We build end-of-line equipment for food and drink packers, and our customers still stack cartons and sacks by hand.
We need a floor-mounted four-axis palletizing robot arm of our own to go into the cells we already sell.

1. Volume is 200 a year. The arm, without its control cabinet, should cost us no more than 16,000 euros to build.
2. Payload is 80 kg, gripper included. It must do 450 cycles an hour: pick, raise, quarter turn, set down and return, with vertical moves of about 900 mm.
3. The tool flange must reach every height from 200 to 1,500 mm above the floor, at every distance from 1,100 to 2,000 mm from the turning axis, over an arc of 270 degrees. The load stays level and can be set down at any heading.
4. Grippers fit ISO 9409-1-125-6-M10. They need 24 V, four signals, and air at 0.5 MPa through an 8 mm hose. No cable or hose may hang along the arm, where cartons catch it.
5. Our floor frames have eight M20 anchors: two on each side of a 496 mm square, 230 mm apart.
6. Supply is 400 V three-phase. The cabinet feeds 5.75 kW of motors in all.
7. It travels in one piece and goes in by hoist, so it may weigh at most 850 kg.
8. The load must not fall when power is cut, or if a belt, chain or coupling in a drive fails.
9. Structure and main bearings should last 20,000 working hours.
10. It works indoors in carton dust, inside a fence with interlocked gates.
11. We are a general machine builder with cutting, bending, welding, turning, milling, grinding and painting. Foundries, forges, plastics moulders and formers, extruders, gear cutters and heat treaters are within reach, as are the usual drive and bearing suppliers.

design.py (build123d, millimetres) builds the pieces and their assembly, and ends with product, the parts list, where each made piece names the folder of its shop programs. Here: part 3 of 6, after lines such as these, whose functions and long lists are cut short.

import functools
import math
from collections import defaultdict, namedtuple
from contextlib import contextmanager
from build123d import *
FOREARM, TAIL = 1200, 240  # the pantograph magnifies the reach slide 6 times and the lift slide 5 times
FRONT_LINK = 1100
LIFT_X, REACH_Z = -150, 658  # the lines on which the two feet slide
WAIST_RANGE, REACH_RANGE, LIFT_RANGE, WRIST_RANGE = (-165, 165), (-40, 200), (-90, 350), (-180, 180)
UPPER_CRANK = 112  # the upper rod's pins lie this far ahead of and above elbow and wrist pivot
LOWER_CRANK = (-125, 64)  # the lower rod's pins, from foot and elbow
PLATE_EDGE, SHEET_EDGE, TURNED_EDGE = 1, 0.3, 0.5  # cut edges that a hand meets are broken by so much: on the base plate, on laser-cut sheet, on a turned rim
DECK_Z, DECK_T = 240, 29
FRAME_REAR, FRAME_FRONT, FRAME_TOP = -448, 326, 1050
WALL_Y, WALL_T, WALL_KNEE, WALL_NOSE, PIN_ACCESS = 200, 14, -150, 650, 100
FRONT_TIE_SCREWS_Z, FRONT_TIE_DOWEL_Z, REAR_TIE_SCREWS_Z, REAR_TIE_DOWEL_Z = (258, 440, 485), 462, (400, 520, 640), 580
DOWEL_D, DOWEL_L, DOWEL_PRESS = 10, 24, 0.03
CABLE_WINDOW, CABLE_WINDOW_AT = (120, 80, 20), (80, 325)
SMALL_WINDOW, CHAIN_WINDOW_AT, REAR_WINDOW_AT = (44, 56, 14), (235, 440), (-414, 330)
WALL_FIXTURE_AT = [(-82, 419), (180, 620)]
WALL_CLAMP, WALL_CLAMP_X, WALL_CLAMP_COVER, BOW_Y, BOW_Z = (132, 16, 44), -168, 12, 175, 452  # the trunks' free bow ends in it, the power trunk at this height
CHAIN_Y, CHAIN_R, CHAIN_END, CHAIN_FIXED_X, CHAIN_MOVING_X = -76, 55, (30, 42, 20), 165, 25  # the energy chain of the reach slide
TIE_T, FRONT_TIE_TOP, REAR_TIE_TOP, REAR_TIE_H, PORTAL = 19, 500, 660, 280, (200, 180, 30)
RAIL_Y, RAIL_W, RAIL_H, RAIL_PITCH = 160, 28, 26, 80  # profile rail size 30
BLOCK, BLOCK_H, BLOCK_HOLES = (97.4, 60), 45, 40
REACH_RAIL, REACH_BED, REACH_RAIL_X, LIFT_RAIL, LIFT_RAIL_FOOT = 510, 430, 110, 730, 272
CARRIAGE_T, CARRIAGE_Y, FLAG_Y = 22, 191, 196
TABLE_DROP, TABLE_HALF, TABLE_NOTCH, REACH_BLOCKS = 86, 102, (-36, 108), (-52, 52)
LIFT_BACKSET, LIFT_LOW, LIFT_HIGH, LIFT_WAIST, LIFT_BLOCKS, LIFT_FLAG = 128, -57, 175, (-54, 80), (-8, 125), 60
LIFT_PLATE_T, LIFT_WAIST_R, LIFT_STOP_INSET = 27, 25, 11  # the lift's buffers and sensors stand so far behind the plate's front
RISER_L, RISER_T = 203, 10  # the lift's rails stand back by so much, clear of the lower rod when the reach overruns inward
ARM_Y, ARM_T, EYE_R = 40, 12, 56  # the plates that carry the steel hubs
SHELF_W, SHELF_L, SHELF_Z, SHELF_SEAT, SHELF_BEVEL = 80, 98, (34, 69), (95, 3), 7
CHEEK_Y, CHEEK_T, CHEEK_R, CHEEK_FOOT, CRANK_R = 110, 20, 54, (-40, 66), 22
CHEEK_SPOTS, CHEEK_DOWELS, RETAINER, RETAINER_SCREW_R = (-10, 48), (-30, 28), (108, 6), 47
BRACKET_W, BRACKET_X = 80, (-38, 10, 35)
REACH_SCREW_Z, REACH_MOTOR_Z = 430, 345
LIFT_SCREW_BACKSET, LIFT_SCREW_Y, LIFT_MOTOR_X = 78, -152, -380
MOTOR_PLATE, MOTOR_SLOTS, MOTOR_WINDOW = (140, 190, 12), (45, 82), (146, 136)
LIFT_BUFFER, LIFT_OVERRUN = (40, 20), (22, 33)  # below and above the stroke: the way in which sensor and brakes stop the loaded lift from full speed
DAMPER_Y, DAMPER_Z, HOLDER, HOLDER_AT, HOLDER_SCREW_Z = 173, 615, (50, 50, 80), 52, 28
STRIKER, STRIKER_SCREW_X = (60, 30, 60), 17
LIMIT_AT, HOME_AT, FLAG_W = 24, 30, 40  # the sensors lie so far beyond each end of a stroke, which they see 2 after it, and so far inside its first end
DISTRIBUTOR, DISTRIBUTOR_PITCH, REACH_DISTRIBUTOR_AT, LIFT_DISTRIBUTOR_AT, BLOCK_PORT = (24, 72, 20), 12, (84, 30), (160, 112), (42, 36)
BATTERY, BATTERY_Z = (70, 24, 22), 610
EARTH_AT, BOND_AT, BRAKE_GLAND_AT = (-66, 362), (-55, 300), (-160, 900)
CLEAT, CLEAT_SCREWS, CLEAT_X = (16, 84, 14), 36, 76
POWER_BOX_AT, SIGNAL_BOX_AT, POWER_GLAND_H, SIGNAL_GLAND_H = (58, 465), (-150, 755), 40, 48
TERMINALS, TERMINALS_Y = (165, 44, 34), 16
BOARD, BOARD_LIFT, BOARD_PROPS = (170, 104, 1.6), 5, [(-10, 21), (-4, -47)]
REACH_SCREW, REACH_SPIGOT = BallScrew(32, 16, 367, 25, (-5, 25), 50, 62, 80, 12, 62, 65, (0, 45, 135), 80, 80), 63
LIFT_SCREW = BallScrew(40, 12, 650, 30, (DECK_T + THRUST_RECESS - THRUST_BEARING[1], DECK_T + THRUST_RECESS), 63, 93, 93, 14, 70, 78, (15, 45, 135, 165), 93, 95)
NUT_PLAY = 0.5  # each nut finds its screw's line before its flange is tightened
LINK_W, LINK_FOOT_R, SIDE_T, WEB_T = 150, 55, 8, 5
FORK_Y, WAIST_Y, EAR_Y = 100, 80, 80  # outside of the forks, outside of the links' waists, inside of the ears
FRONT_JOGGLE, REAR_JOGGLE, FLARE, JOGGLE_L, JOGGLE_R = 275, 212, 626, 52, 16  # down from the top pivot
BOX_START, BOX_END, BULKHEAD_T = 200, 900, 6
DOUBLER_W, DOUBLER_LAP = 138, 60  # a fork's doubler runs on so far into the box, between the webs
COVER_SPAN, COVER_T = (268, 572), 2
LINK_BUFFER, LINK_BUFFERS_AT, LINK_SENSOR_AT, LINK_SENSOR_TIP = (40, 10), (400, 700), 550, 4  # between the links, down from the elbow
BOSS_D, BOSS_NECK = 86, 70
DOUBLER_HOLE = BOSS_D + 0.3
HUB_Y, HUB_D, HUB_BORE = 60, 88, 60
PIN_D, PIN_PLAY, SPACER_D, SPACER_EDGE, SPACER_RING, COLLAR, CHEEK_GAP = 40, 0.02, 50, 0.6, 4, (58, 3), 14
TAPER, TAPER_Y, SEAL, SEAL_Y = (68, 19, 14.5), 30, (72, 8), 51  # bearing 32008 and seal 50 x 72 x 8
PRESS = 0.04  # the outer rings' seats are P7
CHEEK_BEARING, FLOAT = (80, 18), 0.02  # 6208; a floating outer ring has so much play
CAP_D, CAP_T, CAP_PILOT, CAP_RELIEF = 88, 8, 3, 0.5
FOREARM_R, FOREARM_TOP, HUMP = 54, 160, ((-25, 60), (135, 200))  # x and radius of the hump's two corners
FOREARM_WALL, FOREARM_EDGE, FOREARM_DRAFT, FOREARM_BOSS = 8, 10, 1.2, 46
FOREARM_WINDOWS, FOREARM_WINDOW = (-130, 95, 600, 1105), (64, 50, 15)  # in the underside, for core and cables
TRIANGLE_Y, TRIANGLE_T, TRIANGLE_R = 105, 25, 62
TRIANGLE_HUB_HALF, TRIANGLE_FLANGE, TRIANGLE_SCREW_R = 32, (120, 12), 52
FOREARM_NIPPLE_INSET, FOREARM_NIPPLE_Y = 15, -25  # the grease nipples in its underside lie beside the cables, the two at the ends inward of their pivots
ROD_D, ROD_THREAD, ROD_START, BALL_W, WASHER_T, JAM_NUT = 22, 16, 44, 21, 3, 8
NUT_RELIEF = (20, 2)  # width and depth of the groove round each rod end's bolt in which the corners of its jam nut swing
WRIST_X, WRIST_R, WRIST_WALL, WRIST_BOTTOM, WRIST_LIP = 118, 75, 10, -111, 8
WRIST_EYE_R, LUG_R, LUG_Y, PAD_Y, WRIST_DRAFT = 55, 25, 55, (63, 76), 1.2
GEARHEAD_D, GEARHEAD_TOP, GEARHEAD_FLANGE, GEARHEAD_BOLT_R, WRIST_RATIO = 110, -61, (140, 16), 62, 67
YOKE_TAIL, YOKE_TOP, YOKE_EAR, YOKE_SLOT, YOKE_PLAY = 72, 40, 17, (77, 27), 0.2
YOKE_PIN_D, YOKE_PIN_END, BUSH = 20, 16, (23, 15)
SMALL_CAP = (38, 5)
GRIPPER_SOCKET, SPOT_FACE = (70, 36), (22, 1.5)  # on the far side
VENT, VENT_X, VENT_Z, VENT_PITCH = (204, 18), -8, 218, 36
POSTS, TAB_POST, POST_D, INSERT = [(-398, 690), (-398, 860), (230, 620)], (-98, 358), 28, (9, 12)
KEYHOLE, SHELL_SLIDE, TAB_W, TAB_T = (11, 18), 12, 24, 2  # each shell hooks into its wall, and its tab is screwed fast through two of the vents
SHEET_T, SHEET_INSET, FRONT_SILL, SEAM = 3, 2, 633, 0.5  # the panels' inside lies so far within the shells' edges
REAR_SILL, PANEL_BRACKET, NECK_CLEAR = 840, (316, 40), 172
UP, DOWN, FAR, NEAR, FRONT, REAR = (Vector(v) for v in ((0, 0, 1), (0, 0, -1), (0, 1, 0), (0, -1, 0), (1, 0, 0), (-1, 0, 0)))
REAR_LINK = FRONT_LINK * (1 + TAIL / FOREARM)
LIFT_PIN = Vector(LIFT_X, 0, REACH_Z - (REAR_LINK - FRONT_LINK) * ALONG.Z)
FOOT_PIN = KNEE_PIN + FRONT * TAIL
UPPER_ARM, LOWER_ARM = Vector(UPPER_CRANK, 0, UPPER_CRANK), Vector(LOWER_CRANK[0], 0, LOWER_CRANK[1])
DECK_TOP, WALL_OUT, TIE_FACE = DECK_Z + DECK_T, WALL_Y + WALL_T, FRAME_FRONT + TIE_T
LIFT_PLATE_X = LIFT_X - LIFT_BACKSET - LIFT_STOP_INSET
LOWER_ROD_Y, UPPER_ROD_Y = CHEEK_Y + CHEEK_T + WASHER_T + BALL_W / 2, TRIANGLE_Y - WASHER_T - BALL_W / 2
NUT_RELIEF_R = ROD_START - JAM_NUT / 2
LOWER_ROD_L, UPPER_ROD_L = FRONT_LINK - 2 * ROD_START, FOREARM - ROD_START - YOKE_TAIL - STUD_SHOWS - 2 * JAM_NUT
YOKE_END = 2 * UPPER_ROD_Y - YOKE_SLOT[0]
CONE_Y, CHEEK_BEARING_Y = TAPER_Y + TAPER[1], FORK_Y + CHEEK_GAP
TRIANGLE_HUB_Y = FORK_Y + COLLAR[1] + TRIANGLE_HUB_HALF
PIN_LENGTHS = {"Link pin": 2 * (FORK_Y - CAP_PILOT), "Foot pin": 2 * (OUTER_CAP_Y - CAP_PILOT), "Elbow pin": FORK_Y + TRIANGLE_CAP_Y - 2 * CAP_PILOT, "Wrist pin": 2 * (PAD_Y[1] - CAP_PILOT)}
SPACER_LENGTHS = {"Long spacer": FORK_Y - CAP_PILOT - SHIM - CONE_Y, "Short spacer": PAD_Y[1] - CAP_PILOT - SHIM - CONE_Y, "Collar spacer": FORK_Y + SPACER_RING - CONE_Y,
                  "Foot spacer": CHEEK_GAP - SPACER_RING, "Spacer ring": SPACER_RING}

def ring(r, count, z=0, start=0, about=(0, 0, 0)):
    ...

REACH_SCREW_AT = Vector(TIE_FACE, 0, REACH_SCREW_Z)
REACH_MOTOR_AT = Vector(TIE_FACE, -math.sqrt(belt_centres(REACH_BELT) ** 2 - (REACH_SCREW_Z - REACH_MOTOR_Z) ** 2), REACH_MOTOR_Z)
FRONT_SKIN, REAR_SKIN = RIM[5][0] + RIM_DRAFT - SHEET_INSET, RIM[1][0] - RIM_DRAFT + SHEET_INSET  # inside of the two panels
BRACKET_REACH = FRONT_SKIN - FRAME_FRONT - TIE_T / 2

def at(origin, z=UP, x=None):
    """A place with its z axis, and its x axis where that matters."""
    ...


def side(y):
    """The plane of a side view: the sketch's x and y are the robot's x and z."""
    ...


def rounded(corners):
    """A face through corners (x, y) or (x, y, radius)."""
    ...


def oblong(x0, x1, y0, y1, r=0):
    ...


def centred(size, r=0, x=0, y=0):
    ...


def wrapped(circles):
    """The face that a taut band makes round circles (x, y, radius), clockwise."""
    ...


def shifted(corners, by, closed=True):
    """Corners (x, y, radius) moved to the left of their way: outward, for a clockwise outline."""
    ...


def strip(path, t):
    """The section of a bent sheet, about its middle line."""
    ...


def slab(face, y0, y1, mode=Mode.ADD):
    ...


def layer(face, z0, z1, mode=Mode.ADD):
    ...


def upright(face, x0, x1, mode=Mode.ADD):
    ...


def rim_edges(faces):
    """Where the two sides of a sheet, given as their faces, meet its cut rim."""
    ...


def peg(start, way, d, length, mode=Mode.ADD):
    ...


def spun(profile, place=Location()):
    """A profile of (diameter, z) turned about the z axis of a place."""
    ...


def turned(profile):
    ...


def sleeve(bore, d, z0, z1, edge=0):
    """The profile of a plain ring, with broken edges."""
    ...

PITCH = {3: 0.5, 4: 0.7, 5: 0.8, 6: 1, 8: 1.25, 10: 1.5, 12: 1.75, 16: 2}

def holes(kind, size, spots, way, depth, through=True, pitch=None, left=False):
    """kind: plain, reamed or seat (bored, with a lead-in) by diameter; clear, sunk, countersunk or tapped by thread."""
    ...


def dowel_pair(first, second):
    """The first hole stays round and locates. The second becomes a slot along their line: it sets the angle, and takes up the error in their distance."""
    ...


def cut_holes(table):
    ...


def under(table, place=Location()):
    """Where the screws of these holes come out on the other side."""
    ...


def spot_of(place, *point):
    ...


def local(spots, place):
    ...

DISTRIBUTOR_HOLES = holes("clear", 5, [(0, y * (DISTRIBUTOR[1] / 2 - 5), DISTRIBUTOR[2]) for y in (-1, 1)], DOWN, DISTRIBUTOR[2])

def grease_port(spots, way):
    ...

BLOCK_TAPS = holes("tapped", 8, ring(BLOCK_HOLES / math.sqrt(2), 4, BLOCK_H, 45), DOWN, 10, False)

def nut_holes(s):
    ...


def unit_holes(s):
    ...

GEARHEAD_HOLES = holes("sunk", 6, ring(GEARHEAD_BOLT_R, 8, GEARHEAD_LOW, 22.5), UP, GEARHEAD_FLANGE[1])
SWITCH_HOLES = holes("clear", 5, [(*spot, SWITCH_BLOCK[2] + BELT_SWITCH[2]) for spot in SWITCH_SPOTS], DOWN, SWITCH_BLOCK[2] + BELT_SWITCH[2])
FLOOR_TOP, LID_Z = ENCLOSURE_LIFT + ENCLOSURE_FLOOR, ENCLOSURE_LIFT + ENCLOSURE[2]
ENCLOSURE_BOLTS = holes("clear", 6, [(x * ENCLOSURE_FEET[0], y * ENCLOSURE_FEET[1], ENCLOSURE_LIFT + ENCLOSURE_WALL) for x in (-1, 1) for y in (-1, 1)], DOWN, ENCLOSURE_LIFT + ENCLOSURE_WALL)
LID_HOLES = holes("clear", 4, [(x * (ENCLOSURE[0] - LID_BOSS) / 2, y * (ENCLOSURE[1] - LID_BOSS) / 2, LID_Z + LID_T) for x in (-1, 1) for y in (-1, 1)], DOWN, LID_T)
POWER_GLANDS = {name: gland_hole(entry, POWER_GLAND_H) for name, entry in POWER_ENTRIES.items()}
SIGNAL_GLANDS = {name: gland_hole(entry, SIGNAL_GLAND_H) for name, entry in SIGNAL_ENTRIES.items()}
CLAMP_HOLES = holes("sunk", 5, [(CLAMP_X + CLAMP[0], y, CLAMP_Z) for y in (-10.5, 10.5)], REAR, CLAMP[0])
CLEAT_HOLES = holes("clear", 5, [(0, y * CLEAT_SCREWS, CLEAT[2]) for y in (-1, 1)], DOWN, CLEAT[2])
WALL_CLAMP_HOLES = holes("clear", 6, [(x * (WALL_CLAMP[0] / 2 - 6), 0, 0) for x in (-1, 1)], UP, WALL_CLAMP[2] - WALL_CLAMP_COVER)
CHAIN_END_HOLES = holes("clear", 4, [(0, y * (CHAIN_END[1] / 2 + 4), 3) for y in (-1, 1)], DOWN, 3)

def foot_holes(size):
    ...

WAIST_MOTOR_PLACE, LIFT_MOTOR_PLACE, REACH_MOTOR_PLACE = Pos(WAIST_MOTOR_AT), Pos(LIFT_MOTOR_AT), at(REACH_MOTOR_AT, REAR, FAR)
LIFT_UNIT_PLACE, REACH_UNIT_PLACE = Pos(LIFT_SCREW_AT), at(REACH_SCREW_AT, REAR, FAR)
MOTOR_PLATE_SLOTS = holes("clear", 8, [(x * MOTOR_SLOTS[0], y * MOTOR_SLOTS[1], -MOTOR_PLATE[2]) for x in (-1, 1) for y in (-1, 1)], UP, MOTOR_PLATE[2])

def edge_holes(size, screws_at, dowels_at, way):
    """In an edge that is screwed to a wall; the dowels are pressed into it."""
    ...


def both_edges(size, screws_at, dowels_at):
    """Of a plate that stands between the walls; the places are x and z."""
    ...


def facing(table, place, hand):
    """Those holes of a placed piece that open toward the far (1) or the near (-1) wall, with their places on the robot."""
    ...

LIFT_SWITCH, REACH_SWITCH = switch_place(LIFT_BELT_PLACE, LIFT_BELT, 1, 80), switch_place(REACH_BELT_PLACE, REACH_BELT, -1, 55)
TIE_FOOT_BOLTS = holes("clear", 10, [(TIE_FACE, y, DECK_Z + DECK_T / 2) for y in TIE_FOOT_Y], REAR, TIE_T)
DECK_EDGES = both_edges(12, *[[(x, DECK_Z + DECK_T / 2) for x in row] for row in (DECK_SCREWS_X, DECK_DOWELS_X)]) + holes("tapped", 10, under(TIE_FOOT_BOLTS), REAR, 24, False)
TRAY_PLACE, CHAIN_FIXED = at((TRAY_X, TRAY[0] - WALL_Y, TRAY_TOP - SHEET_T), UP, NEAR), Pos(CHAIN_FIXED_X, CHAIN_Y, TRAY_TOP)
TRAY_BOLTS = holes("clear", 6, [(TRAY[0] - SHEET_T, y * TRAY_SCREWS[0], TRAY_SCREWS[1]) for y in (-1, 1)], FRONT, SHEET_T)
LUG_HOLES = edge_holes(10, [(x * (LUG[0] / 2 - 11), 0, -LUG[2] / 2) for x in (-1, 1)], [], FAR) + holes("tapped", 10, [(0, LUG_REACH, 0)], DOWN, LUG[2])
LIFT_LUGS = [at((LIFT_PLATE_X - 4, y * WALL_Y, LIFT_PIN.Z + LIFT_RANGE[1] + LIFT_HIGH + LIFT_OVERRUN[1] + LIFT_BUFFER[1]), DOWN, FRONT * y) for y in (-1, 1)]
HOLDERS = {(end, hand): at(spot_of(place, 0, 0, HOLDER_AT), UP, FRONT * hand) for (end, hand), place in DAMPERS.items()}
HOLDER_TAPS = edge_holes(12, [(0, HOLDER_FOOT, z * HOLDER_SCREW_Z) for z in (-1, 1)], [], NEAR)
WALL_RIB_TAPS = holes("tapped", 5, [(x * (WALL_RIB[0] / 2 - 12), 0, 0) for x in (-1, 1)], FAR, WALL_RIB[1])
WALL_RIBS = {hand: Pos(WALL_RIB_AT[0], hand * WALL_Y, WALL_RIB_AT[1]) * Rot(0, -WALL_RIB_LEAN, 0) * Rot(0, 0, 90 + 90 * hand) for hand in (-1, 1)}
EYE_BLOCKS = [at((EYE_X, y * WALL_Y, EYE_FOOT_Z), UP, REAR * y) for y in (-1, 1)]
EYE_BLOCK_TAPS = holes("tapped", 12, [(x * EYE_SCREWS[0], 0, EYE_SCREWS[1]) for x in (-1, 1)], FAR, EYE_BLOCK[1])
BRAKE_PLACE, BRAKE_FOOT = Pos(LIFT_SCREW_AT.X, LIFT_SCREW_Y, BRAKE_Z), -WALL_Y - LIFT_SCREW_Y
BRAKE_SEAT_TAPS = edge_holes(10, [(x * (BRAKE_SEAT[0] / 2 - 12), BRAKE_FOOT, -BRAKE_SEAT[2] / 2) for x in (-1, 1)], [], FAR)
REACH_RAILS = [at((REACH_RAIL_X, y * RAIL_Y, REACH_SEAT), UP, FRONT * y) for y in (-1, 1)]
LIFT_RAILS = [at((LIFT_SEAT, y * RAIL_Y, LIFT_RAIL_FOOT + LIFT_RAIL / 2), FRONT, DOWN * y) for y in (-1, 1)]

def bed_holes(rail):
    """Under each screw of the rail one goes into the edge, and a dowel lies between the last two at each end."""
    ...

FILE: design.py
BRACKET_HOLES = holes("clear", 6, [(-BRACKET_REACH, y * (PANEL_BRACKET[0] / 2 - 30), SHEET_T) for y in (-1, 1)], DOWN, SHEET_T)
FRONT_BRACKET, REAR_BRACKET = Pos(FRONT_SKIN, 0, FRONT_TIE_TOP), at((REAR_SKIN, 0, REAR_TIE_TOP), UP, REAR)
FRONT_TIE_X, REAR_TIE_X = FRAME_FRONT + TIE_T / 2, REAR_SKIN + BRACKET_REACH
FRONT_TIE_HOLES = (holes("seat", REACH_SPIGOT, [REACH_SCREW_AT], REAR, TIE_T) + holes("tapped", 5, under(SWITCH_HOLES, REACH_SWITCH), REAR, 12, False) + TIE_FOOT_BOLTS
                   + holes("tapped", 8, under(MOTOR_PLATE_SLOTS, REACH_MOTOR_PLACE) + under(unit_holes(REACH_SCREW), REACH_UNIT_PLACE), REAR, TIE_T))
FRONT_TIE_EDGES = both_edges(8, [(FRONT_TIE_X, z) for z in FRONT_TIE_SCREWS_Z], [(FRONT_TIE_X, FRONT_TIE_DOWEL_Z)]) + holes("tapped", 6, under(BRACKET_HOLES, FRONT_BRACKET), DOWN, 14, False)


def make_front_tie():
    with BuildPart() as tie:
        upright(oblong(-WALL_Y, WALL_Y, DECK_Z, FRONT_TIE_TOP), FRAME_FRONT, TIE_FACE)
        upright(centred(MOTOR_WINDOW, 6, REACH_MOTOR_AT.Y, REACH_MOTOR_Z), FRAME_FRONT, TIE_FACE, Mode.SUBTRACT)
        cut_holes(FRONT_TIE_HOLES + FRONT_TIE_EDGES)
    return tie.part


BATTERY_PLACE = at((REAR_TIE_X - TIE_T / 2, 0, BATTERY_Z), REAR, NEAR)  # straight behind the rear panel
REAR_TIE_HOLES = holes("tapped", 4, under(foot_holes(BATTERY), BATTERY_PLACE), FRONT, 10, False)
REAR_TIE_EDGES = both_edges(8, [(REAR_TIE_X, z) for z in REAR_TIE_SCREWS_Z], [(REAR_TIE_X, REAR_TIE_DOWEL_Z)]) + holes("tapped", 6, under(BRACKET_HOLES, REAR_BRACKET), DOWN, 14, False)


def make_rear_tie():
    """A portal over the lift motor, which keeps the walls square to the deck."""
    (width, height, r), low = PORTAL, REAR_TIE_TOP - REAR_TIE_H
    half = [(WALL_Y, REAR_TIE_TOP, 0), (WALL_Y, low, 0), (width / 2, low, 6), (width / 2, low + height, r)]
    with BuildPart() as tie:
        upright(rounded(half + [(-y, z, r) for y, z, r in half[::-1]]), REAR_TIE_X - TIE_T / 2, REAR_TIE_X + TIE_T / 2)
        cut_holes(REAR_TIE_HOLES + REAR_TIE_EDGES)
    return tie.part


def on_wall(x, z):
    """A place on the outside of the near wall."""
    return at((x, -WALL_OUT, z), NEAR, FRONT)


BOARD_CORNERS = [(x * (BOARD[0] / 2 - 5), y * (BOARD[1] / 2 - 5)) for x in (-1, 1) for y in (-1, 1)]
BOARD_HOLES = holes("plain", 3.2, [(*spot, BOARD[2]) for spot in BOARD_CORNERS + BOARD_PROPS], DOWN, BOARD[2])
POWER_BOX, SIGNAL_BOX = on_wall(*POWER_BOX_AT), on_wall(*SIGNAL_BOX_AT)
TERMINALS_SEAT, BOARD_SEAT = Pos(0, TERMINALS_Y, FLOOR_TOP), Pos(0, 0, FLOOR_TOP)
LID_TAPS = holes("tapped", 4, under(LID_HOLES), DOWN, 10, False)
POWER_BOX_TAPS = [*POWER_GLANDS.values(), *LID_TAPS, *holes("tapped", 4, under(foot_holes(TERMINALS), TERMINALS_SEAT), DOWN, 5.5, False)]
SIGNAL_BOX_TAPS = [*SIGNAL_GLANDS.values(), *LID_TAPS, *holes("tapped", 3, under(BOARD_HOLES, BOARD_SEAT), DOWN, 6.5, False)]
WALL_CLAMP_PLACE = at((WALL_CLAMP_X, WALL_Y, LIFT_PIN.Z), NEAR, UP)
WALL_CLAMP_BOLTS = holes("clear", 6, [spot_of(WALL_CLAMP_PLACE, h.at) + FAR * WALL_T for h in WALL_CLAMP_HOLES], NEAR, WALL_T)
TAB_SCREWS = [(TAB_POST[0], VENT_Z + k * VENT_PITCH) for k in (1, 2)]
REACH_SENSORS = [(FOOT_PIN.X + s, REACH_Z - TABLE_DROP - CARRIAGE_T / 2) for s in (REACH_RANGE[0] - LIMIT_AT, REACH_RANGE[0] + HOME_AT, REACH_RANGE[1] + LIMIT_AT)]
LIFT_SENSORS = [(LIFT_PLATE_X, LIFT_PIN.Z + LIFT_FLAG + s) for s in (LIFT_RANGE[0] - LIMIT_AT, LIFT_RANGE[0] + HOME_AT, LIFT_RANGE[1] + LIMIT_AT)]
ON_WALLS = [*[facing(table, Location(), 1) for table in (DECK_EDGES, FRONT_TIE_EDGES, REAR_TIE_EDGES)], facing(bed_holes(REACH_RAIL), REACH_RAILS[1], 1), facing(bed_holes(LIFT_RAIL), LIFT_RAILS[1], 1),
            facing(LUG_HOLES, LIFT_LUGS[1], 1), facing(EYE_BLOCK_TAPS, EYE_BLOCKS[1], 1), facing(BRAKE_SEAT_TAPS, BRAKE_PLACE, -1),
            facing(WALL_RIB_TAPS, WALL_RIBS[1], 1), *[facing(HOLDER_TAPS, HOLDERS[end, 1], 1) for end in (-1, 1)]]


def through_wall(kind, size, spots, **more):
    return holes(kind, size, [(p[0], WALL_T, p[-1]) for p in map(tuple, spots)], NEAR, WALL_T, **more)


def wall_holes_for(table):
    """For the screws and dowels of one piece."""
    dowels = through_wall("reamed", DOWEL_D, [h.at for h in table if h.kind == "reamed"])
    return [hole for h in table if h.kind == "tapped" for hole in through_wall("clear", h.size, [h.at])] + (dowel_pair(*dowels) if len(dowels) == 2 else dowels)


WALL_HOLES = ([hole for table in ON_WALLS for hole in wall_holes_for(table)] + through_wall("clear", 6, under(WALL_CLAMP_BOLTS))
              + through_wall("tapped", 12, REACH_SENSORS + LIFT_SENSORS, pitch=1) + through_wall("tapped", 12, [BRAKE_GLAND_AT], pitch=1.5)
              + through_wall("tapped", 6, [EARTH_AT, BOND_AT, *TAB_SCREWS, *under(TRAY_BOLTS, TRAY_PLACE), *under(ENCLOSURE_BOLTS, POWER_BOX), *under(ENCLOSURE_BOLTS, SIGNAL_BOX)]))
WALL_FIXTURE = through_wall("plain", 6.6, WALL_FIXTURE_AT)  # to hold it on the mill
WALL_WINDOWS = [(CABLE_WINDOW, CABLE_WINDOW_AT), (SMALL_WINDOW, CHAIN_WINDOW_AT), (SMALL_WINDOW, REAR_WINDOW_AT)]


def keyholes():
    """The heads behind the shell's posts go in at the rear end of each, and slide forward."""
    slot, entry = (d / 2 for d in KEYHOLE)
    slots = [wrapped([(x - SHELL_SLIDE, z, r), (x + 1, z, r)]) for spots, r in ((POSTS, slot), ([TAB_POST], entry)) for x, z in spots]
    return slots + [Pos(x - SHELL_SLIDE, z) * Face(Wire.make_circle(entry)) for x, z in POSTS]


def make_wall():
    """Both walls are cut and drilled alike."""
    foot = DECK_Z + 1
    with BuildPart() as wall:
        slab(rounded([(FRAME_REAR, foot), (FRAME_REAR, FRAME_TOP, 75), (WALL_KNEE, FRAME_TOP, 40), (TIE_FACE, WALL_NOSE, 30), (TIE_FACE, foot)]), 0, WALL_T)
        for window, spot in WALL_WINDOWS:
            slab(centred(window, window[2], *spot), 0, WALL_T, Mode.SUBTRACT)
        slab(oblong(-235, -65, 660, 860, 40), 0, WALL_T, Mode.SUBTRACT)  # hand hole
        for pin in (LIFT_PIN, FOOT_PIN):
            peg(pin, FAR, PIN_ACCESS, WALL_T, Mode.SUBTRACT)
        for opening in keyholes():
            slab(opening, 0, WALL_T, Mode.SUBTRACT)
        cut_holes(WALL_HOLES + WALL_FIXTURE)
    return wall.part


def make_board():
    with BuildPart() as board:
        layer(centred(BOARD), 0, BOARD[2])
        cut_holes(BOARD_HOLES)
    return board.part


# ================================================================ carriages, each about its pin
def block_spots(blocks):
    """Along and across the rails."""
    return [(b + h.at.X, y * RAIL_Y + h.at.Y) for b in blocks for y in (-1, 1) for h in BLOCK_TAPS]


LIFT_PLATE_BOLTS = holes("sunk", 8, [(-LIFT_BACKSET, y, z) for z, y in block_spots(LIFT_BLOCKS)], REAR, LIFT_PLATE_T)
LIFT_DISTRIBUTOR = at((-LIFT_BACKSET, *LIFT_DISTRIBUTOR_AT), FRONT, NEAR)
LIFT_PLATE_TAPS = holes("tapped", 5, under(DISTRIBUTOR_HOLES, LIFT_DISTRIBUTOR), REAR, 12, False)
FLAG_FOOT = FLAG_W / 2 + FLAG_Y - CARRIAGE_Y
LIFT_STOP = DECK_TOP + LIFT_BUFFER[1] + LIFT_OVERRUN[0] - LIFT_PIN.Z - LIFT_RANGE[0]  # the top of the notch that meets the lower buffer


def make_lift_plate():
    """Open in the middle, where the rear link leans back; the nose on its near edge trips the sensors."""
    high = LIFT_WAIST[1]
    half = [(LIFT_BUFFER[0] / 2 + 8, LIFT_STOP, 6), (ARM_Y, LIFT_LOW, 0), (CARRIAGE_Y, LIFT_LOW, 6), (CARRIAGE_Y, LIFT_HIGH, 6), (CHEEK_Y + 2, LIFT_HIGH, 6), (CHEEK_Y + 2, high, LIFT_WAIST_R)]
    other = [(-y, z, r) for y, z, r in half[::-1]]
    flag = [(-CARRIAGE_Y, LIFT_FLAG + FLAG_FOOT), (-FLAG_Y, LIFT_FLAG + FLAG_W / 2), (-FLAG_Y, LIFT_FLAG - FLAG_W / 2), (-CARRIAGE_Y, LIFT_FLAG - FLAG_FOOT)]
    with BuildPart() as plate:
        upright(rounded(half + other[:3] + flag + other[3:]), -LIFT_BACKSET - LIFT_PLATE_T, -LIFT_BACKSET)
        cut_holes(LIFT_PLATE_BOLTS + LIFT_PLATE_TAPS)
    return plate.part


RISERS = [at((-LIFT_BACKSET - LIFT_PLATE_T, y * RAIL_Y, sum(LIFT_BLOCKS) / 2), FRONT, UP) for y in (-1, 1)]
RISER_HOLES = holes("clear", 8, local([spot for spot in under(LIFT_PLATE_BOLTS) if spot.Y > 0], RISERS[1]), DOWN, RISER_T)


def make_block_riser():
    with BuildPart() as riser:
        layer(centred((RISER_L, BLOCK[1])), -RISER_T, 0)
        cut_holes(RISER_HOLES)
    return riser.part


def make_lift_arm():
    with BuildPart() as arm:
        slab(wrapped([(-LIFT_BACKSET, LIFT_WAIST[0] + 7, 0), (-LIFT_BACKSET, LIFT_WAIST[1] - 7, 0), (0, 0, EYE_R)]), 0, ARM_T)
        peg((0, 0, 0), FAR, HUB_D + 0.3, ARM_T, Mode.SUBTRACT)
    return arm.part


LIFT_NUT_PLACE = Pos(-LIFT_SCREW_BACKSET, LIFT_SCREW_Y, SHELF_Z[1] - SHELF_SEAT[1])
SHELF_HOLES = (holes("seat", LIFT_SCREW.nut + NUT_PLAY, [LIFT_NUT_PLACE.position], DOWN, LIFT_NUT_PLACE.position.Z - SHELF_Z[0])
               + holes("tapped", 8, under(nut_holes(LIFT_SCREW), LIFT_NUT_PLACE), DOWN, 16, False))


def make_nut_shelf():
    """Its root is bevelled for a flush groove weld above and below; the nut's seat is faced after welding, square to the blocks' face."""
    with BuildPart() as shelf:
        layer(centred((SHELF_L, SHELF_W), 0, SHELF_L / 2 - LIFT_BACKSET, LIFT_SCREW_Y), *SHELF_Z)
        chamfer(shelf.edges().filter_by(Axis.Y).group_by(Axis.X)[0], SHELF_BEVEL)
        peg(LIFT_NUT_PLACE.position, UP, *SHELF_SEAT, Mode.SUBTRACT)
        cut_holes(SHELF_HOLES)
    return shelf.part


def hub_ends(centre, half):
    """Each way out of a hub of this half length, with the point from which a full-length hub's seats would be measured."""
    return [(way, centre - way * (HUB_Y - half)) for way in (FAR, NEAR)]


def hub_seats(centre, half=HUB_Y):
    """From each end: the seal's bore, then the bearing's, down to the shoulder."""
    return [h for out, zero in hub_ends(centre, half)[::-1]
            for h in holes("seat", SEAL[0], [zero + out * HUB_Y], -out, HUB_Y - SEAL_Y, False) + holes("seat", TAPER[0] - PRESS, [zero + out * SEAL_Y], -out, SEAL_Y - TAPER_Y, False)]


HUB_SEATS = hub_seats(Vector())
HUB_PORT = holes("tapped", 6, [UP * HUB_D / 2], DOWN, (HUB_D - HUB_BORE) / 2)  # grease goes in between the bearings, and the old leaves under the seals' lips


def make_hub():
    with BuildPart() as hub:
        peg((0, -HUB_Y, 0), FAR, HUB_D, 2 * HUB_Y)
        chamfer(hub.edges().filter_by(GeomType.CIRCLE), 1)
        peg((0, -HUB_Y, 0), FAR, HUB_BORE, 2 * HUB_Y, Mode.SUBTRACT)
        cut_holes(HUB_SEATS + HUB_PORT)
    return hub.part


BRACKET_SPOTS = [(x, y * (BRACKET_W / 2 - 14)) for x in (BRACKET_X[0] + 14, BRACKET_X[2] - 13) for y in (-1, 1)]
TABLE_LOW = -TABLE_DROP - CARRIAGE_T
TABLE_BOLTS = holes("sunk", 8, [(x, y, -TABLE_DROP) for x, y in block_spots(REACH_BLOCKS)], DOWN, CARRIAGE_T)
TABLE_CHEEK_BOLTS = holes("sunk", 10, [(x, y * (CHEEK_Y + CHEEK_T / 2), TABLE_LOW) for x in CHEEK_SPOTS for y in (-1, 1)], UP, CARRIAGE_T)
TABLE_NUT_BOLTS = holes("sunk", 10, [(x, y, -TABLE_DROP) for x, y in BRACKET_SPOTS], DOWN, CARRIAGE_T)
TABLE_WINDOW = (45, TABLE_HALF + 20, CHAIN_Y - 24, CHAIN_Y + 24)  # the arm's cables are laid in from the front
TABLE_CLEAT, CHAIN_MOVING = Pos(CLEAT_X, CHAIN_Y, -TABLE_DROP), at((CHAIN_MOVING_X, CHAIN_Y, TABLE_LOW), DOWN, FRONT)
STRIKERS, REACH_DISTRIBUTOR = [Pos(0, y * DAMPER_Y, -TABLE_DROP) for y in (-1, 1)], Pos(*REACH_DISTRIBUTOR_AT, -TABLE_DROP)
STRIKER_BOLTS = holes("sunk", 12, [(x * STRIKER_SCREW_X, 0, STRIKER[2]) for x in (-1, 1)], DOWN, STRIKER[2])
STRIKER_DOWEL = edge_holes(12, [], [(0, 0, 0)], UP)
TABLE_DOWELS = ([h for y in (-1, 1) for h in dowel_pair(*holes("reamed", DOWEL_D, [(x, y * (CHEEK_Y + CHEEK_T / 2), -TABLE_DROP) for x in CHEEK_DOWELS], DOWN, CARRIAGE_T))]
                + holes("reamed", DOWEL_D, [p.position for p in STRIKERS], DOWN, CARRIAGE_T))
TABLE_HOLES = (TABLE_BOLTS + TABLE_CHEEK_BOLTS + TABLE_NUT_BOLTS + holes("tapped", 5, under(CLEAT_HOLES, TABLE_CLEAT), DOWN, 9, False)
               + holes("tapped", 4, under(CHAIN_END_HOLES, CHAIN_MOVING), UP, 7, False) + holes("tapped", 5, under(DISTRIBUTOR_HOLES, REACH_DISTRIBUTOR), DOWN, 12, False)
               + TABLE_DOWELS + holes("tapped", 12, [spot for p in STRIKERS for spot in under(STRIKER_BOLTS, p)], DOWN, CARRIAGE_T))


def make_table():
    x, y = TABLE_NOTCH
    far = [(TABLE_HALF, CARRIAGE_Y, 6), (-TABLE_HALF, CARRIAGE_Y, 6), (-TABLE_HALF, y + 4, 6), (x, y + 4, 6)]
    flag = [(-FLAG_FOOT, -CARRIAGE_Y), (-FLAG_W / 2, -FLAG_Y), (FLAG_W / 2, -FLAG_Y), (FLAG_FOOT, -CARRIAGE_Y)]
    near = [(a, -b, r) for a, b, r in far[::-1]]
    with BuildPart() as table:
        layer(rounded(far + near[:3] + flag + near[3:]), TABLE_LOW, -TABLE_DROP)
        layer(oblong(*TABLE_WINDOW, 14), TABLE_LOW, -TABLE_DROP, Mode.SUBTRACT)
        cut_holes(TABLE_HOLES)
    return table.part


def make_striker():
    """One on each side of the reach table meets the shock absorbers."""
    with BuildPart() as striker:
        layer(centred(STRIKER), 0, STRIKER[2])
        cut_holes(STRIKER_BOLTS + STRIKER_DOWEL)
    return striker.part


def cheek_outline():
    return wrapped([(CHEEK_FOOT[1], -TABLE_DROP, 0), (CHEEK_FOOT[0], -TABLE_DROP, 0), (0, 0, CHEEK_R)])


CHEEK_SHOULDER, RETAINER_RECESS = CHEEK_BEARING[0] - 8, CHEEK_BEARING_Y + CHEEK_BEARING[1] - CHEEK_Y - CHEEK_T
RETAINER_PLACE = at(NEAR * (CHEEK_Y + CHEEK_T), NEAR, FRONT)
RETAINER_BORE = [(CHEEK_BEARING[0] + 1.2, 0), (CHEEK_BEARING[0] + 0.2, 0.5), (CHEEK_BEARING[0] + 0.2, RETAINER_RECESS), (CHEEK_SHOULDER, RETAINER_RECESS), (CHEEK_SHOULDER, RETAINER[1])]
RETAINER_HOLES = holes("countersunk", 5, ring(RETAINER_SCREW_R, 4, RETAINER[1], 45), DOWN, RETAINER[1])


def cheek_holes(hand):
    """hand: -1 the near cheek, whose bearing locates the foot pin between a shoulder and the retainer; 1 the far one, whose bearing floats, and which carries the lower rod's crank."""
    face, middle = FAR * hand * (CHEEK_Y + CHEEK_T), hand * (CHEEK_Y + CHEEK_T / 2)
    foot = holes("tapped", 10, [(x, middle, -TABLE_DROP) for x in CHEEK_SPOTS], UP, 22, False) + edge_holes(10, [], [(x, middle, -TABLE_DROP) for x in CHEEK_DOWELS], UP)
    if hand > 0:
        return holes("seat", CHEEK_BEARING[0] + FLOAT, [face], NEAR, CHEEK_T) + holes("tapped", ROD_THREAD, [face + LOWER_ARM], NEAR, CHEEK_T) + foot
    return (holes("plain", CHEEK_SHOULDER, [face], FAR, CHEEK_T) + holes("seat", CHEEK_BEARING[0] - PRESS, [face], FAR, CHEEK_Y + CHEEK_T - CHEEK_BEARING_Y, False)
            + holes("tapped", 5, under(RETAINER_HOLES, RETAINER_PLACE), FAR, 12, False) + foot)


def make_retainer():
    with BuildPart() as retainer:
        add(spun([(RETAINER[0], 0), RETAINER, *RETAINER_BORE[::-1]]))
        cut_holes(RETAINER_HOLES)
    return retainer.part


def make_near_cheek():
    with BuildPart() as cheek:
        slab(cheek_outline(), -CHEEK_Y - CHEEK_T, -CHEEK_Y)
        cut_holes(cheek_holes(-1))
    return cheek.part


def crank_outline():
    """A cheek with the crank that anchors the lower rod."""
    eye, arm = wrapped([(*LOWER_CRANK, CRANK_R), (0, 0, CHEEK_R - 8)]), cheek_outline()
    return (eye + arm).clean().faces()[0]


CRANK_EYE = LOWER_ARM + FAR * (CHEEK_Y + CHEEK_T)


def cut_nut_relief(eye, way):
    """In the face that a rod end is bolted to; its jam nut may lock at any angle."""
    width, depth = NUT_RELIEF
    add(spun(sleeve(2 * NUT_RELIEF_R - width, 2 * NUT_RELIEF_R + width, 0, depth), at(eye, way)), mode=Mode.SUBTRACT)


def make_crank_cheek():
    with BuildPart() as cheek:
        slab(crank_outline(), CHEEK_Y, CHEEK_Y + CHEEK_T)
        corners = [e for e in cheek.edges().filter_by(Axis.Y) if abs(math.hypot(e.center().X, e.center().Z) - CHEEK_R) < 0.01 and e.center().X < 0 < e.center().Z + 12]
        fillet(corners, 14)
        cut_holes(cheek_holes(1))
        cut_nut_relief(CRANK_EYE, NEAR)
    return cheek.part


REACH_NUT_PLACE = at((BRACKET_X[2], 0, REACH_SCREW_Z - REACH_Z), FRONT, FAR)
NUT_BRACKET_HOLES = (holes("seat", REACH_SCREW.nut + NUT_PLAY, [REACH_NUT_PLACE.position], REAR, BRACKET_X[2] - BRACKET_X[1]) + holes("tapped", 8, under(nut_holes(REACH_SCREW), REACH_NUT_PLACE), REAR, BRACKET_X[2] - BRACKET_X[1])
                     + holes("tapped", 10, under(TABLE_NUT_BOLTS), DOWN, 22, False))


def nut_bracket_outline():
    rear, back, face = BRACKET_X
    axis = REACH_SCREW_Z - REACH_Z
    return rounded([(face, TABLE_LOW), (rear, TABLE_LOW), (rear, TABLE_LOW - 32, 6), (back, axis + 42, 14), (back, axis - 33), (face, axis - 33)])


def make_nut_bracket():
    with BuildPart() as bracket:
        slab(nut_bracket_outline(), -BRACKET_W / 2, BRACKET_W / 2)
        cut_holes(NUT_BRACKET_HOLES)
    return bracket.part


# ================================================================ links: z runs up the link, to its top pivot at the origin
def joggle_path(joggle, start, end):
    """The middle of a side plate, as y and z, from the top down."""
    fork, waist = FORK_Y - SIDE_T / 2, WAIST_Y - SIDE_T / 2
    return [(fork, -start, 0), (fork, -joggle, JOGGLE_R), (waist, -joggle - JOGGLE_L, JOGGLE_R), (waist, -FLARE, JOGGLE_R), (fork, -FLARE - JOGGLE_L, JOGGLE_R), (fork, -end, 0)]


def link_outline(length):
    half, low = LINK_W / 2, -BOX_END - BULKHEAD_T
    return wrapped([(0, 0, half), (half, low, 0), (0, -length, LINK_FOOT_R), (-half, low, 0)])


FRONT_PIVOTS, REAR_PIVOTS, BOSS_HOLE = (0, FRONT_LINK), (0, FRONT_LINK, REAR_LINK), BOSS_NECK + 0.3


def make_link_side(length, joggle, pivots):
    with BuildPart() as plate:
        slab(link_outline(length), 0, FORK_Y)
        upright(strip(joggle_path(joggle, -LINK_W, length + LINK_W), SIDE_T), -LINK_W, LINK_W, Mode.INTERSECT)
        chamfer(rim_edges([f for f in plate.faces() if abs(f.normal_at().Y) > 0.5]), SHEET_EDGE)
        cut_holes(holes("plain", BOSS_HOLE, [(0, FORK_Y, -s) for s in pivots], NEAR, SIDE_T))
    return plate.part


def make_front_side():
    return make_link_side(FRONT_LINK, FRONT_JOGGLE, FRONT_PIVOTS)


COVER_SIZE, COVER_MIDDLE = (LINK_W - 2, COVER_SPAN[1] - COVER_SPAN[0]), -sum(COVER_SPAN) / 2
COVER_HOLES = holes("clear", 4, [(x * (LINK_W / 2 - 18), WAIST_Y + COVER_T, COVER_MIDDLE + z * (COVER_SIZE[1] / 2 - 36)) for x in (-1, 1) for z in (-1, 1)], NEAR, COVER_T)
COVER_TAPS = holes("tapped", 4, under(COVER_HOLES), NEAR, SIDE_T)


def cover_window():
    return centred((70, 190), 30, 0, COVER_MIDDLE)  # for welding and painting inside

def make_rear_side():
    with BuildPart() as plate:
        add(make_link_side(REAR_LINK, REAR_JOGGLE, REAR_PIVOTS))
        slab(cover_window(), 0, FORK_Y, Mode.SUBTRACT)
        cut_holes(COVER_TAPS)
    return plate.part


def cover_outline():
    return centred(COVER_SIZE, 2, 0, COVER_MIDDLE)


def make_link_cover():
    with BuildPart() as cover:
        slab(cover_outline(), WAIST_Y, WAIST_Y + COVER_T)
        chamfer(cover.faces().sort_by(Axis.Y)[-1].edges(), SHEET_EDGE)
        cut_holes(COVER_HOLES)
    return cover.part


def make_web(joggle):
    edge = shifted(joggle_path(joggle, BOX_START, BOX_END), -SIDE_T / 2, False)
    with BuildPart() as web:
        upright(rounded(edge + [(-y, z, r) for y, z, r in edge[::-1]]), LINK_W / 2 - WEB_T, LINK_W / 2)
    return web.part


def make_front_web():
    return make_web(FRONT_JOGGLE)


LINK_BUFFER_TAPS = holes("tapped", 10, [(LINK_W / 2, 0, -s) for s in LINK_BUFFERS_AT], REAR, WEB_T)
LINK_SENSOR_TAP = holes("tapped", 12, [(LINK_W / 2, 0, -LINK_SENSOR_AT)], REAR, WEB_T, pitch=1)


def make_stop_web():  # the front link's rear web, whose buffers and sensor face the rear link
    with BuildPart() as web:
        add(make_front_web())
        cut_holes(LINK_BUFFER_TAPS + LINK_SENSOR_TAP)
    return web.part


def make_rear_web():
    return make_web(REAR_JOGGLE)


BULKHEAD_TAPS = holes("tapped", 5, under(CLEAT_HOLES, Pos(0, 0, BULKHEAD_T)), DOWN, BULKHEAD_T)


def make_bulkhead():
    with BuildPart() as bulkhead:
        layer(centred((LINK_W, 2 * EAR_Y)), 0, BULKHEAD_T)
        layer(centred((80, 54), 20), 0, BULKHEAD_T, Mode.SUBTRACT)  # for the cables
        cut_holes(BULKHEAD_TAPS)
    return bulkhead.part


def ear_outline(r, lap):
    half, root, end = DOUBLER_W / 2, BULKHEAD_T - BOX_START, -BOX_START - lap
    return wrapped([(0, 0, r), (half, root, 0), (half, end, 0), (-half, end, 0), (-half, root, 0)])


def make_ear(r, lap, edge=0):
    """Doubles a fork's side plate, from its pivot past the bulkhead, whose corners are welded shut to it and to the webs."""
    with BuildPart() as ear:
        slab(ear_outline(r, lap), EAR_Y, FORK_Y - SIDE_T)
        if edge:
            chamfer(ear.faces().sort_by(Axis.Y)[0].edges(), edge)
        peg((0, 0, 0), FAR, DOUBLER_HOLE, FORK_Y, Mode.SUBTRACT)
    return ear.part


def make_doubler():
    """At the rear link's head, where the joggle leaves no room for a lap."""
    return make_ear(LINK_W / 2, 0)


def make_elbow_doubler():
    return make_ear(LINK_W / 2, DOUBLER_LAP, SHEET_EDGE)


def make_foot_doubler():  # at the front link's foot and the rear link's knee
    return make_ear(LINK_FOOT_R, DOUBLER_LAP, SHEET_EDGE)


BOSS_L, BOSS_STEP = FORK_Y - EAR_Y, FORK_Y - EAR_Y - SIDE_T
BOSS_OUTSIDE = [(BOSS_D - 2, 0), (BOSS_D, 1), (BOSS_D, BOSS_STEP), (BOSS_NECK, BOSS_STEP), (BOSS_NECK, BOSS_L - 0.5), (BOSS_NECK - 1, BOSS_L)]
BOSS_SEAT = holes("seat", SPACER_D, [(0, 0, BOSS_L)], DOWN, BOSS_L)


def make_boss():
    with BuildPart() as boss:
        add(spun([(0, 0), *BOSS_OUTSIDE, (0, BOSS_L)]))
        cut_holes(BOSS_SEAT)
    return boss.part


def make_short_link_plate():
    with BuildPart() as plate:
        slab(wrapped([(0, 0, EYE_R), (TAIL, 0, EYE_R)]), 0, ARM_T)
        cut_holes(holes("plain", HUB_D + 0.3, [(0, 0, 0), (TAIL, 0, 0)], FAR, ARM_T))
    return plate.part


# ================================================================ pins, spacers and caps
def pin_profile(length):
    d = PIN_D - PIN_PLAY
    return [(0, 0), (d - 2, 0), (d, 1), (d, length - 1), (d - 2, length), (0, length)]


def pin_holes(length):
    return holes("tapped", 10, [(0, 0, 0)], UP, 23, False) + holes("tapped", 10, [(0, 0, length)], DOWN, 23, False)


def make_pin(name):
    with BuildPart() as pin:
        add(spun(pin_profile(PIN_LENGTHS[name])))
        cut_holes(pin_holes(PIN_LENGTHS[name]))
    return pin.part


SPACER_LAND = SPACER_D - PIN_PLAY


def collar_step():
    """From the seal's land up over the collar, which bears on the fork, to the nose that meets the next spacer."""
    start, (d, t), end = FORK_Y - CONE_Y, COLLAR, SPACER_LENGTHS["Collar spacer"]
    return [(SPACER_LAND, start), (d, start), (d, start + t), (SPACER_LAND, start + t), (SPACER_LAND, end)]


def spacer_profile(name):
    """The three longer ones go in from outside, through the fork's bore and the seal, once the pin is in; they centre it."""
    plain = sleeve(PIN_D, SPACER_LAND, 0, SPACER_LENGTHS[name], SPACER_EDGE)
    return plain[:3] + collar_step() + plain[5:] if name == "Collar spacer" else plain


def make_spacer(name):
    return turned(spacer_profile(name))


CAP_HOLE = holes("countersunk", 10, [(0, 0, CAP_T)], DOWN, CAP_T + CAP_PILOT)
SMALL_CAP_OUTSIDE = [(SMALL_CAP[0], 0), (SMALL_CAP[0], SMALL_CAP[1] - 1), (SMALL_CAP[0] - 2, SMALL_CAP[1])]
SMALL_CAP_HOLE = holes("countersunk", 6, [(0, 0, SMALL_CAP[1])], DOWN, SMALL_CAP[1])


def cap_outside(d):
    return [(SPACER_D - 1.1, -CAP_PILOT), (SPACER_D - 0.1, 0.5 - CAP_PILOT), (SPACER_D - 0.1, 0), (BOSS_NECK - 2, 0), (BOSS_NECK - 2, CAP_RELIEF), (d, CAP_RELIEF), (d, CAP_T - 2), (d - 4, CAP_T)]


def make_cap(d):
    with BuildPart() as cap:
        add(spun([(0, -CAP_PILOT), *cap_outside(d), (0, CAP_T)]))
        cut_holes(CAP_HOLE)
    return cap.part


def make_small_cap():
    with BuildPart() as cap:
        add(spun([(0, 0), *SMALL_CAP_OUTSIDE, (0, SMALL_CAP[1])]))
        cut_holes(SMALL_CAP_HOLE)
    return cap.part


# ================================================================ forearm, about the elbow
FOREARM_PIVOTS = [Vector(x, 0, 0) for x in (-TAIL, 0, FOREARM)]
FOREARM_FLOOR = FOREARM_WALL + 0.6  # at the parting; the draft thins it toward the sides
FOREARM_SEATS = [h for pivot in FOREARM_PIVOTS for h in hub_seats(pivot)]
FOREARM_PORT_Z = abs(FOREARM_NIPPLE_Y) * math.tan(math.radians(FOREARM_DRAFT)) - FOREARM_R
FOREARM_PORTS = holes("tapped", 6, [pivot + (way * FOREARM_NIPPLE_INSET, FOREARM_NIPPLE_Y, FOREARM_PORT_Z) for pivot, way in zip(FOREARM_PIVOTS, (1, 0, -1))], UP, FOREARM_R - HUB_BORE / 2 + 6)


def forearm_outline(inset=0):
    return wrapped([(-TAIL, 0, FOREARM_R - inset), *[(x, FOREARM_TOP - r, r - inset) for x, r in HUMP], (FOREARM, 0, FOREARM_R - inset)])


@functools.cache
def forearm_body():
    with BuildPart() as body:
        extrude(side(0) * forearm_outline(), amount=HUB_Y, both=True, taper=FOREARM_DRAFT)
        fillet([e for e in body.edges() if abs(e.center().Y) > HUB_Y - 1], FOREARM_EDGE)
    return body.part


@functools.cache
def forearm_room():
    """What the core forms: it passes over the elbow's tube and ends short of the other two."""
    r, floor, half = FOREARM_BOSS, FOREARM_FLOOR - FOREARM_R, HUB_Y - FOREARM_WALL
    with BuildPart() as room:
        slab(forearm_outline(FOREARM_FLOOR), -half, half)
        slab(oblong(r - TAIL, FOREARM - r, -FOREARM_TOP, FOREARM_TOP), -half, half, Mode.INTERSECT)
        slab(wrapped([(0, 0, r), (r, floor - 10, 0), (-r, floor - 10, 0)]), -half, half, Mode.SUBTRACT)
        fillet([e for e in room.edges().filter_by(Axis.Y) if abs(e.center().Z - floor) < 0.01 or min(abs(e.center().X - x) for x in (r - TAIL, FOREARM - r)) < 0.01], 10)
        fillet([e for e in room.edges() if abs(e.center().Y) > half - 0.01], 5)
        for x in FOREARM_WINDOWS:
            layer(centred(FOREARM_WINDOW, FOREARM_WINDOW[2], x), -FOREARM_R - 2, floor + 10)
    return room.part


def make_forearm():
    with BuildPart() as forearm:
        add(forearm_body())
        add(forearm_room(), mode=Mode.SUBTRACT)
        cut_holes(holes("plain", HUB_BORE, [p + NEAR * HUB_Y for p in FOREARM_PIVOTS], FAR, 2 * HUB_Y) + FOREARM_SEATS + FOREARM_PORTS)
    return forearm.part


# ================================================================ levelling linkage
TRIANGLE_FAR = TRIANGLE_Y + TRIANGLE_T
TRIANGLE_FAR_EYE, TRIANGLE_NEAR_EYE = LOWER_ARM + FAR * TRIANGLE_FAR, UPPER_ARM + FAR * TRIANGLE_Y
TRIANGLE_HUB_BOLTS = holes("clear", 6, [(p.X, TRIANGLE_FAR + TRIANGLE_FLANGE[1], p.Y) for p in ring(TRIANGLE_SCREW_R, 6)], NEAR, TRIANGLE_FLANGE[1])
TRIANGLE_HUB_SEATS = hub_seats(FAR * TRIANGLE_HUB_Y, TRIANGLE_HUB_HALF)
TRIANGLE_PORT = grease_port([(0, TRIANGLE_HUB_Y, TRIANGLE_FLANGE[0] / 2)], DOWN)
TRIANGLE_GREASE_WAY = holes("plain", 3, [TRIANGLE_PORT[0].at], DOWN, (TRIANGLE_FLANGE[0] - HUB_BORE) / 2)
TRIANGLE_HOLES = (holes("seat", HUB_D, [FAR * TRIANGLE_FAR], NEAR, TRIANGLE_T) + holes("tapped", 6, under(TRIANGLE_HUB_BOLTS), NEAR, 15, False)
                  + holes("tapped", ROD_THREAD, [arm + FAR * TRIANGLE_FAR for arm in (UPPER_ARM, LOWER_ARM)], NEAR, TRIANGLE_T))


def triangle_hub_end(hand):
    """Its outside as diameter and y, from the near (-1) or the far (1) end to the flange's rim."""
    d, end, flange = HUB_D - 0.04, TRIANGLE_HUB_Y + hand * TRIANGLE_HUB_HALF, TRIANGLE_FAR + TRIANGLE_FLANGE[1] * (hand > 0)
    return [(d - 2, end), (d, end - hand), (d, flange), (TRIANGLE_FLANGE[0] - 2 * TURNED_EDGE, flange), (TRIANGLE_FLANGE[0], flange - hand * TURNED_EDGE)]


def make_triangle_hub():  # two taper roller bearings take the rods' pull and the couple of their two planes
    outside = triangle_hub_end(-1) + triangle_hub_end(1)[::-1]
    with BuildPart() as hub:
        add(spun([(HUB_BORE, outside[0][1]), *outside, (HUB_BORE, outside[-1][1])], at((0, 0, 0), FAR, FRONT)))
        cut_holes(TRIANGLE_HUB_SEATS + TRIANGLE_HUB_BOLTS + TRIANGLE_PORT + TRIANGLE_GREASE_WAY)
    return hub.part


def triangle_outline():
    return wrapped([(0, 0, TRIANGLE_R), (*LOWER_CRANK, CRANK_R), (UPPER_CRANK, UPPER_CRANK, CRANK_R)])


def make_triangle():
    with BuildPart() as plate:
        slab(triangle_outline(), TRIANGLE_Y, TRIANGLE_FAR)
        cut_holes(TRIANGLE_HOLES)
        cut_nut_relief(TRIANGLE_FAR_EYE, NEAR)
        cut_nut_relief(TRIANGLE_NEAR_EYE, FAR)
    return plate.part


ROD_BORE, ROD_TAP = ROD_THREAD - PITCH[ROD_THREAD], 32


def rod_taps(length):
    """Right-hand at one end and left-hand at the other: turning the rod levels the flange."""
    return holes("tapped", ROD_THREAD, [(0, 0, 0)], UP, ROD_TAP, False) + holes("tapped", ROD_THREAD, [(0, 0, length)], DOWN, ROD_TAP, False, left=True)


def make_rod(length):
    return turned([(ROD_THREAD, 0), (ROD_D, 0), (ROD_D, length), (ROD_THREAD, length), (ROD_THREAD, length - ROD_TAP), (ROD_BORE, length - ROD_TAP), (ROD_BORE, ROD_TAP), (ROD_THREAD, ROD_TAP)])


def make_lower_rod():
    return make_rod(LOWER_ROD_L)


def make_upper_rod():
    return make_rod(UPPER_ROD_L)


YOKE_Y = LUG_Y - YOKE_PLAY
YOKE_BRIDGE, YOKE_GAP = -12, -36  # the yoke bridges the far lug behind the first, and is solid behind the second
YOKE_BORES = holes("reamed", BUSH[0], [NEAR * YOKE_Y], FAR, YOKE_EAR) + holes("reamed", BUSH[0], [FAR * YOKE_END], NEAR, YOKE_END - YOKE_Y + YOKE_EAR)
YOKE_TAPS = holes("tapped", ROD_THREAD, [(-YOKE_TAIL, UPPER_ROD_Y, 0)], FRONT, 28, False)


def yoke_outline():
    return wrapped([(6 - YOKE_TAIL, -16, 6), (6 - YOKE_TAIL, 16, 6), (-30, YOKE_TOP - 22, 22), (0, YOKE_TOP - 34, 34)])


def yoke_gap():
    return oblong(YOKE_GAP, 60, YOKE_EAR - YOKE_Y, YOKE_Y - YOKE_EAR, 11)


def yoke_slot(start):
    return oblong(start, 60, YOKE_Y, YOKE_SLOT[0], 7.5)


def make_yoke():
    with BuildPart() as yoke:
        slab(yoke_outline(), -YOKE_Y, YOKE_END)
        layer(yoke_gap(), -YOKE_TOP, YOKE_TOP, Mode.SUBTRACT)
        layer(yoke_slot(-YOKE_TAIL - 20), -YOKE_TOP, YOKE_SLOT[1], Mode.SUBTRACT)
        layer(yoke_slot(YOKE_BRIDGE - 6), -YOKE_TOP, YOKE_TOP, Mode.SUBTRACT)
        cut_holes(YOKE_BORES + YOKE_TAPS)
    return yoke.part


YOKE_PIN_STEP, YOKE_PIN_L = PAD_Y[1] - LUG_Y - 1, YOKE_END + PAD_Y[1] - 1
YOKE_PIN_PROFILE = [(0, 0), (YOKE_PIN_END - 1.03, 0), (YOKE_PIN_END - 0.03, 0.5), (YOKE_PIN_END - 0.03, YOKE_PIN_STEP), (YOKE_PIN_D - 1.04, YOKE_PIN_STEP), (YOKE_PIN_D - 0.04, YOKE_PIN_STEP + 0.5),
                    (YOKE_PIN_D - 0.04, YOKE_PIN_L - 1), (YOKE_PIN_D - 2.04, YOKE_PIN_L), (0, YOKE_PIN_L)]
YOKE_PIN_TAP = holes("tapped", 6, [(0, 0, 0)], UP, 14, False)


def make_yoke_pin():
    with BuildPart() as pin:
        add(spun(YOKE_PIN_PROFILE))
        cut_holes(YOKE_PIN_TAP)
    return pin.part


# ================================================================ wrist, about its pivot
WRIST_AXIS = Pos(WRIST_X, 0, 0)
WRIST_INSIDE = WRIST_R - WRIST_WALL
WRIST_PADS = [(Vector(), CAP_D + 4, BOSS_NECK, PAD_Y[0]), (UPPER_ARM, SMALL_CAP[0] + 4, 34, LUG_Y)]  # centre, outer and inner diameter, inner face
WRIST_SEAT = holes("seat", GEARHEAD_D, [(WRIST_X, 0, WRIST_BOTTOM)], UP, GEARHEAD_TOP - WRIST_BOTTOM)
WRIST_TAPS = holes("tapped", 6, under(GEARHEAD_HOLES, WRIST_AXIS), UP, 15, False)
WRIST_BORES = (holes("seat", SPACER_D, [NEAR * PAD_Y[1]], FAR, PAD_Y[1] - PAD_Y[0]) + holes("seat", SPACER_D, [FAR * PAD_Y[1]], NEAR, PAD_Y[1] - PAD_Y[0])
               + holes("reamed", YOKE_PIN_END, [UPPER_ARM + NEAR * PAD_Y[1]], FAR, PAD_Y[1] - LUG_Y) + holes("reamed", YOKE_PIN_D, [UPPER_ARM + FAR * PAD_Y[1]], NEAR, PAD_Y[1] - LUG_Y))
CLAMP_TAPS = holes("tapped", 5, under(CLAMP_HOLES), REAR, WRIST_WALL + 3)
GRIPPER_SEAT = holes("plain", SPOT_FACE[0], [(GRIPPER_SOCKET[0], WRIST_R, GRIPPER_SOCKET[1])], NEAR, SPOT_FACE[1], False)
GRIPPER_TAP = holes("tapped", 16, under(GRIPPER_SEAT), NEAR, WRIST_WALL - SPOT_FACE[1], pitch=1.5)


def wrist_plan(r):
    return wrapped([(-2 * WRIST_EYE_R, -r, 0), (-2 * WRIST_EYE_R, r, 0), (WRIST_X, 0, r)])
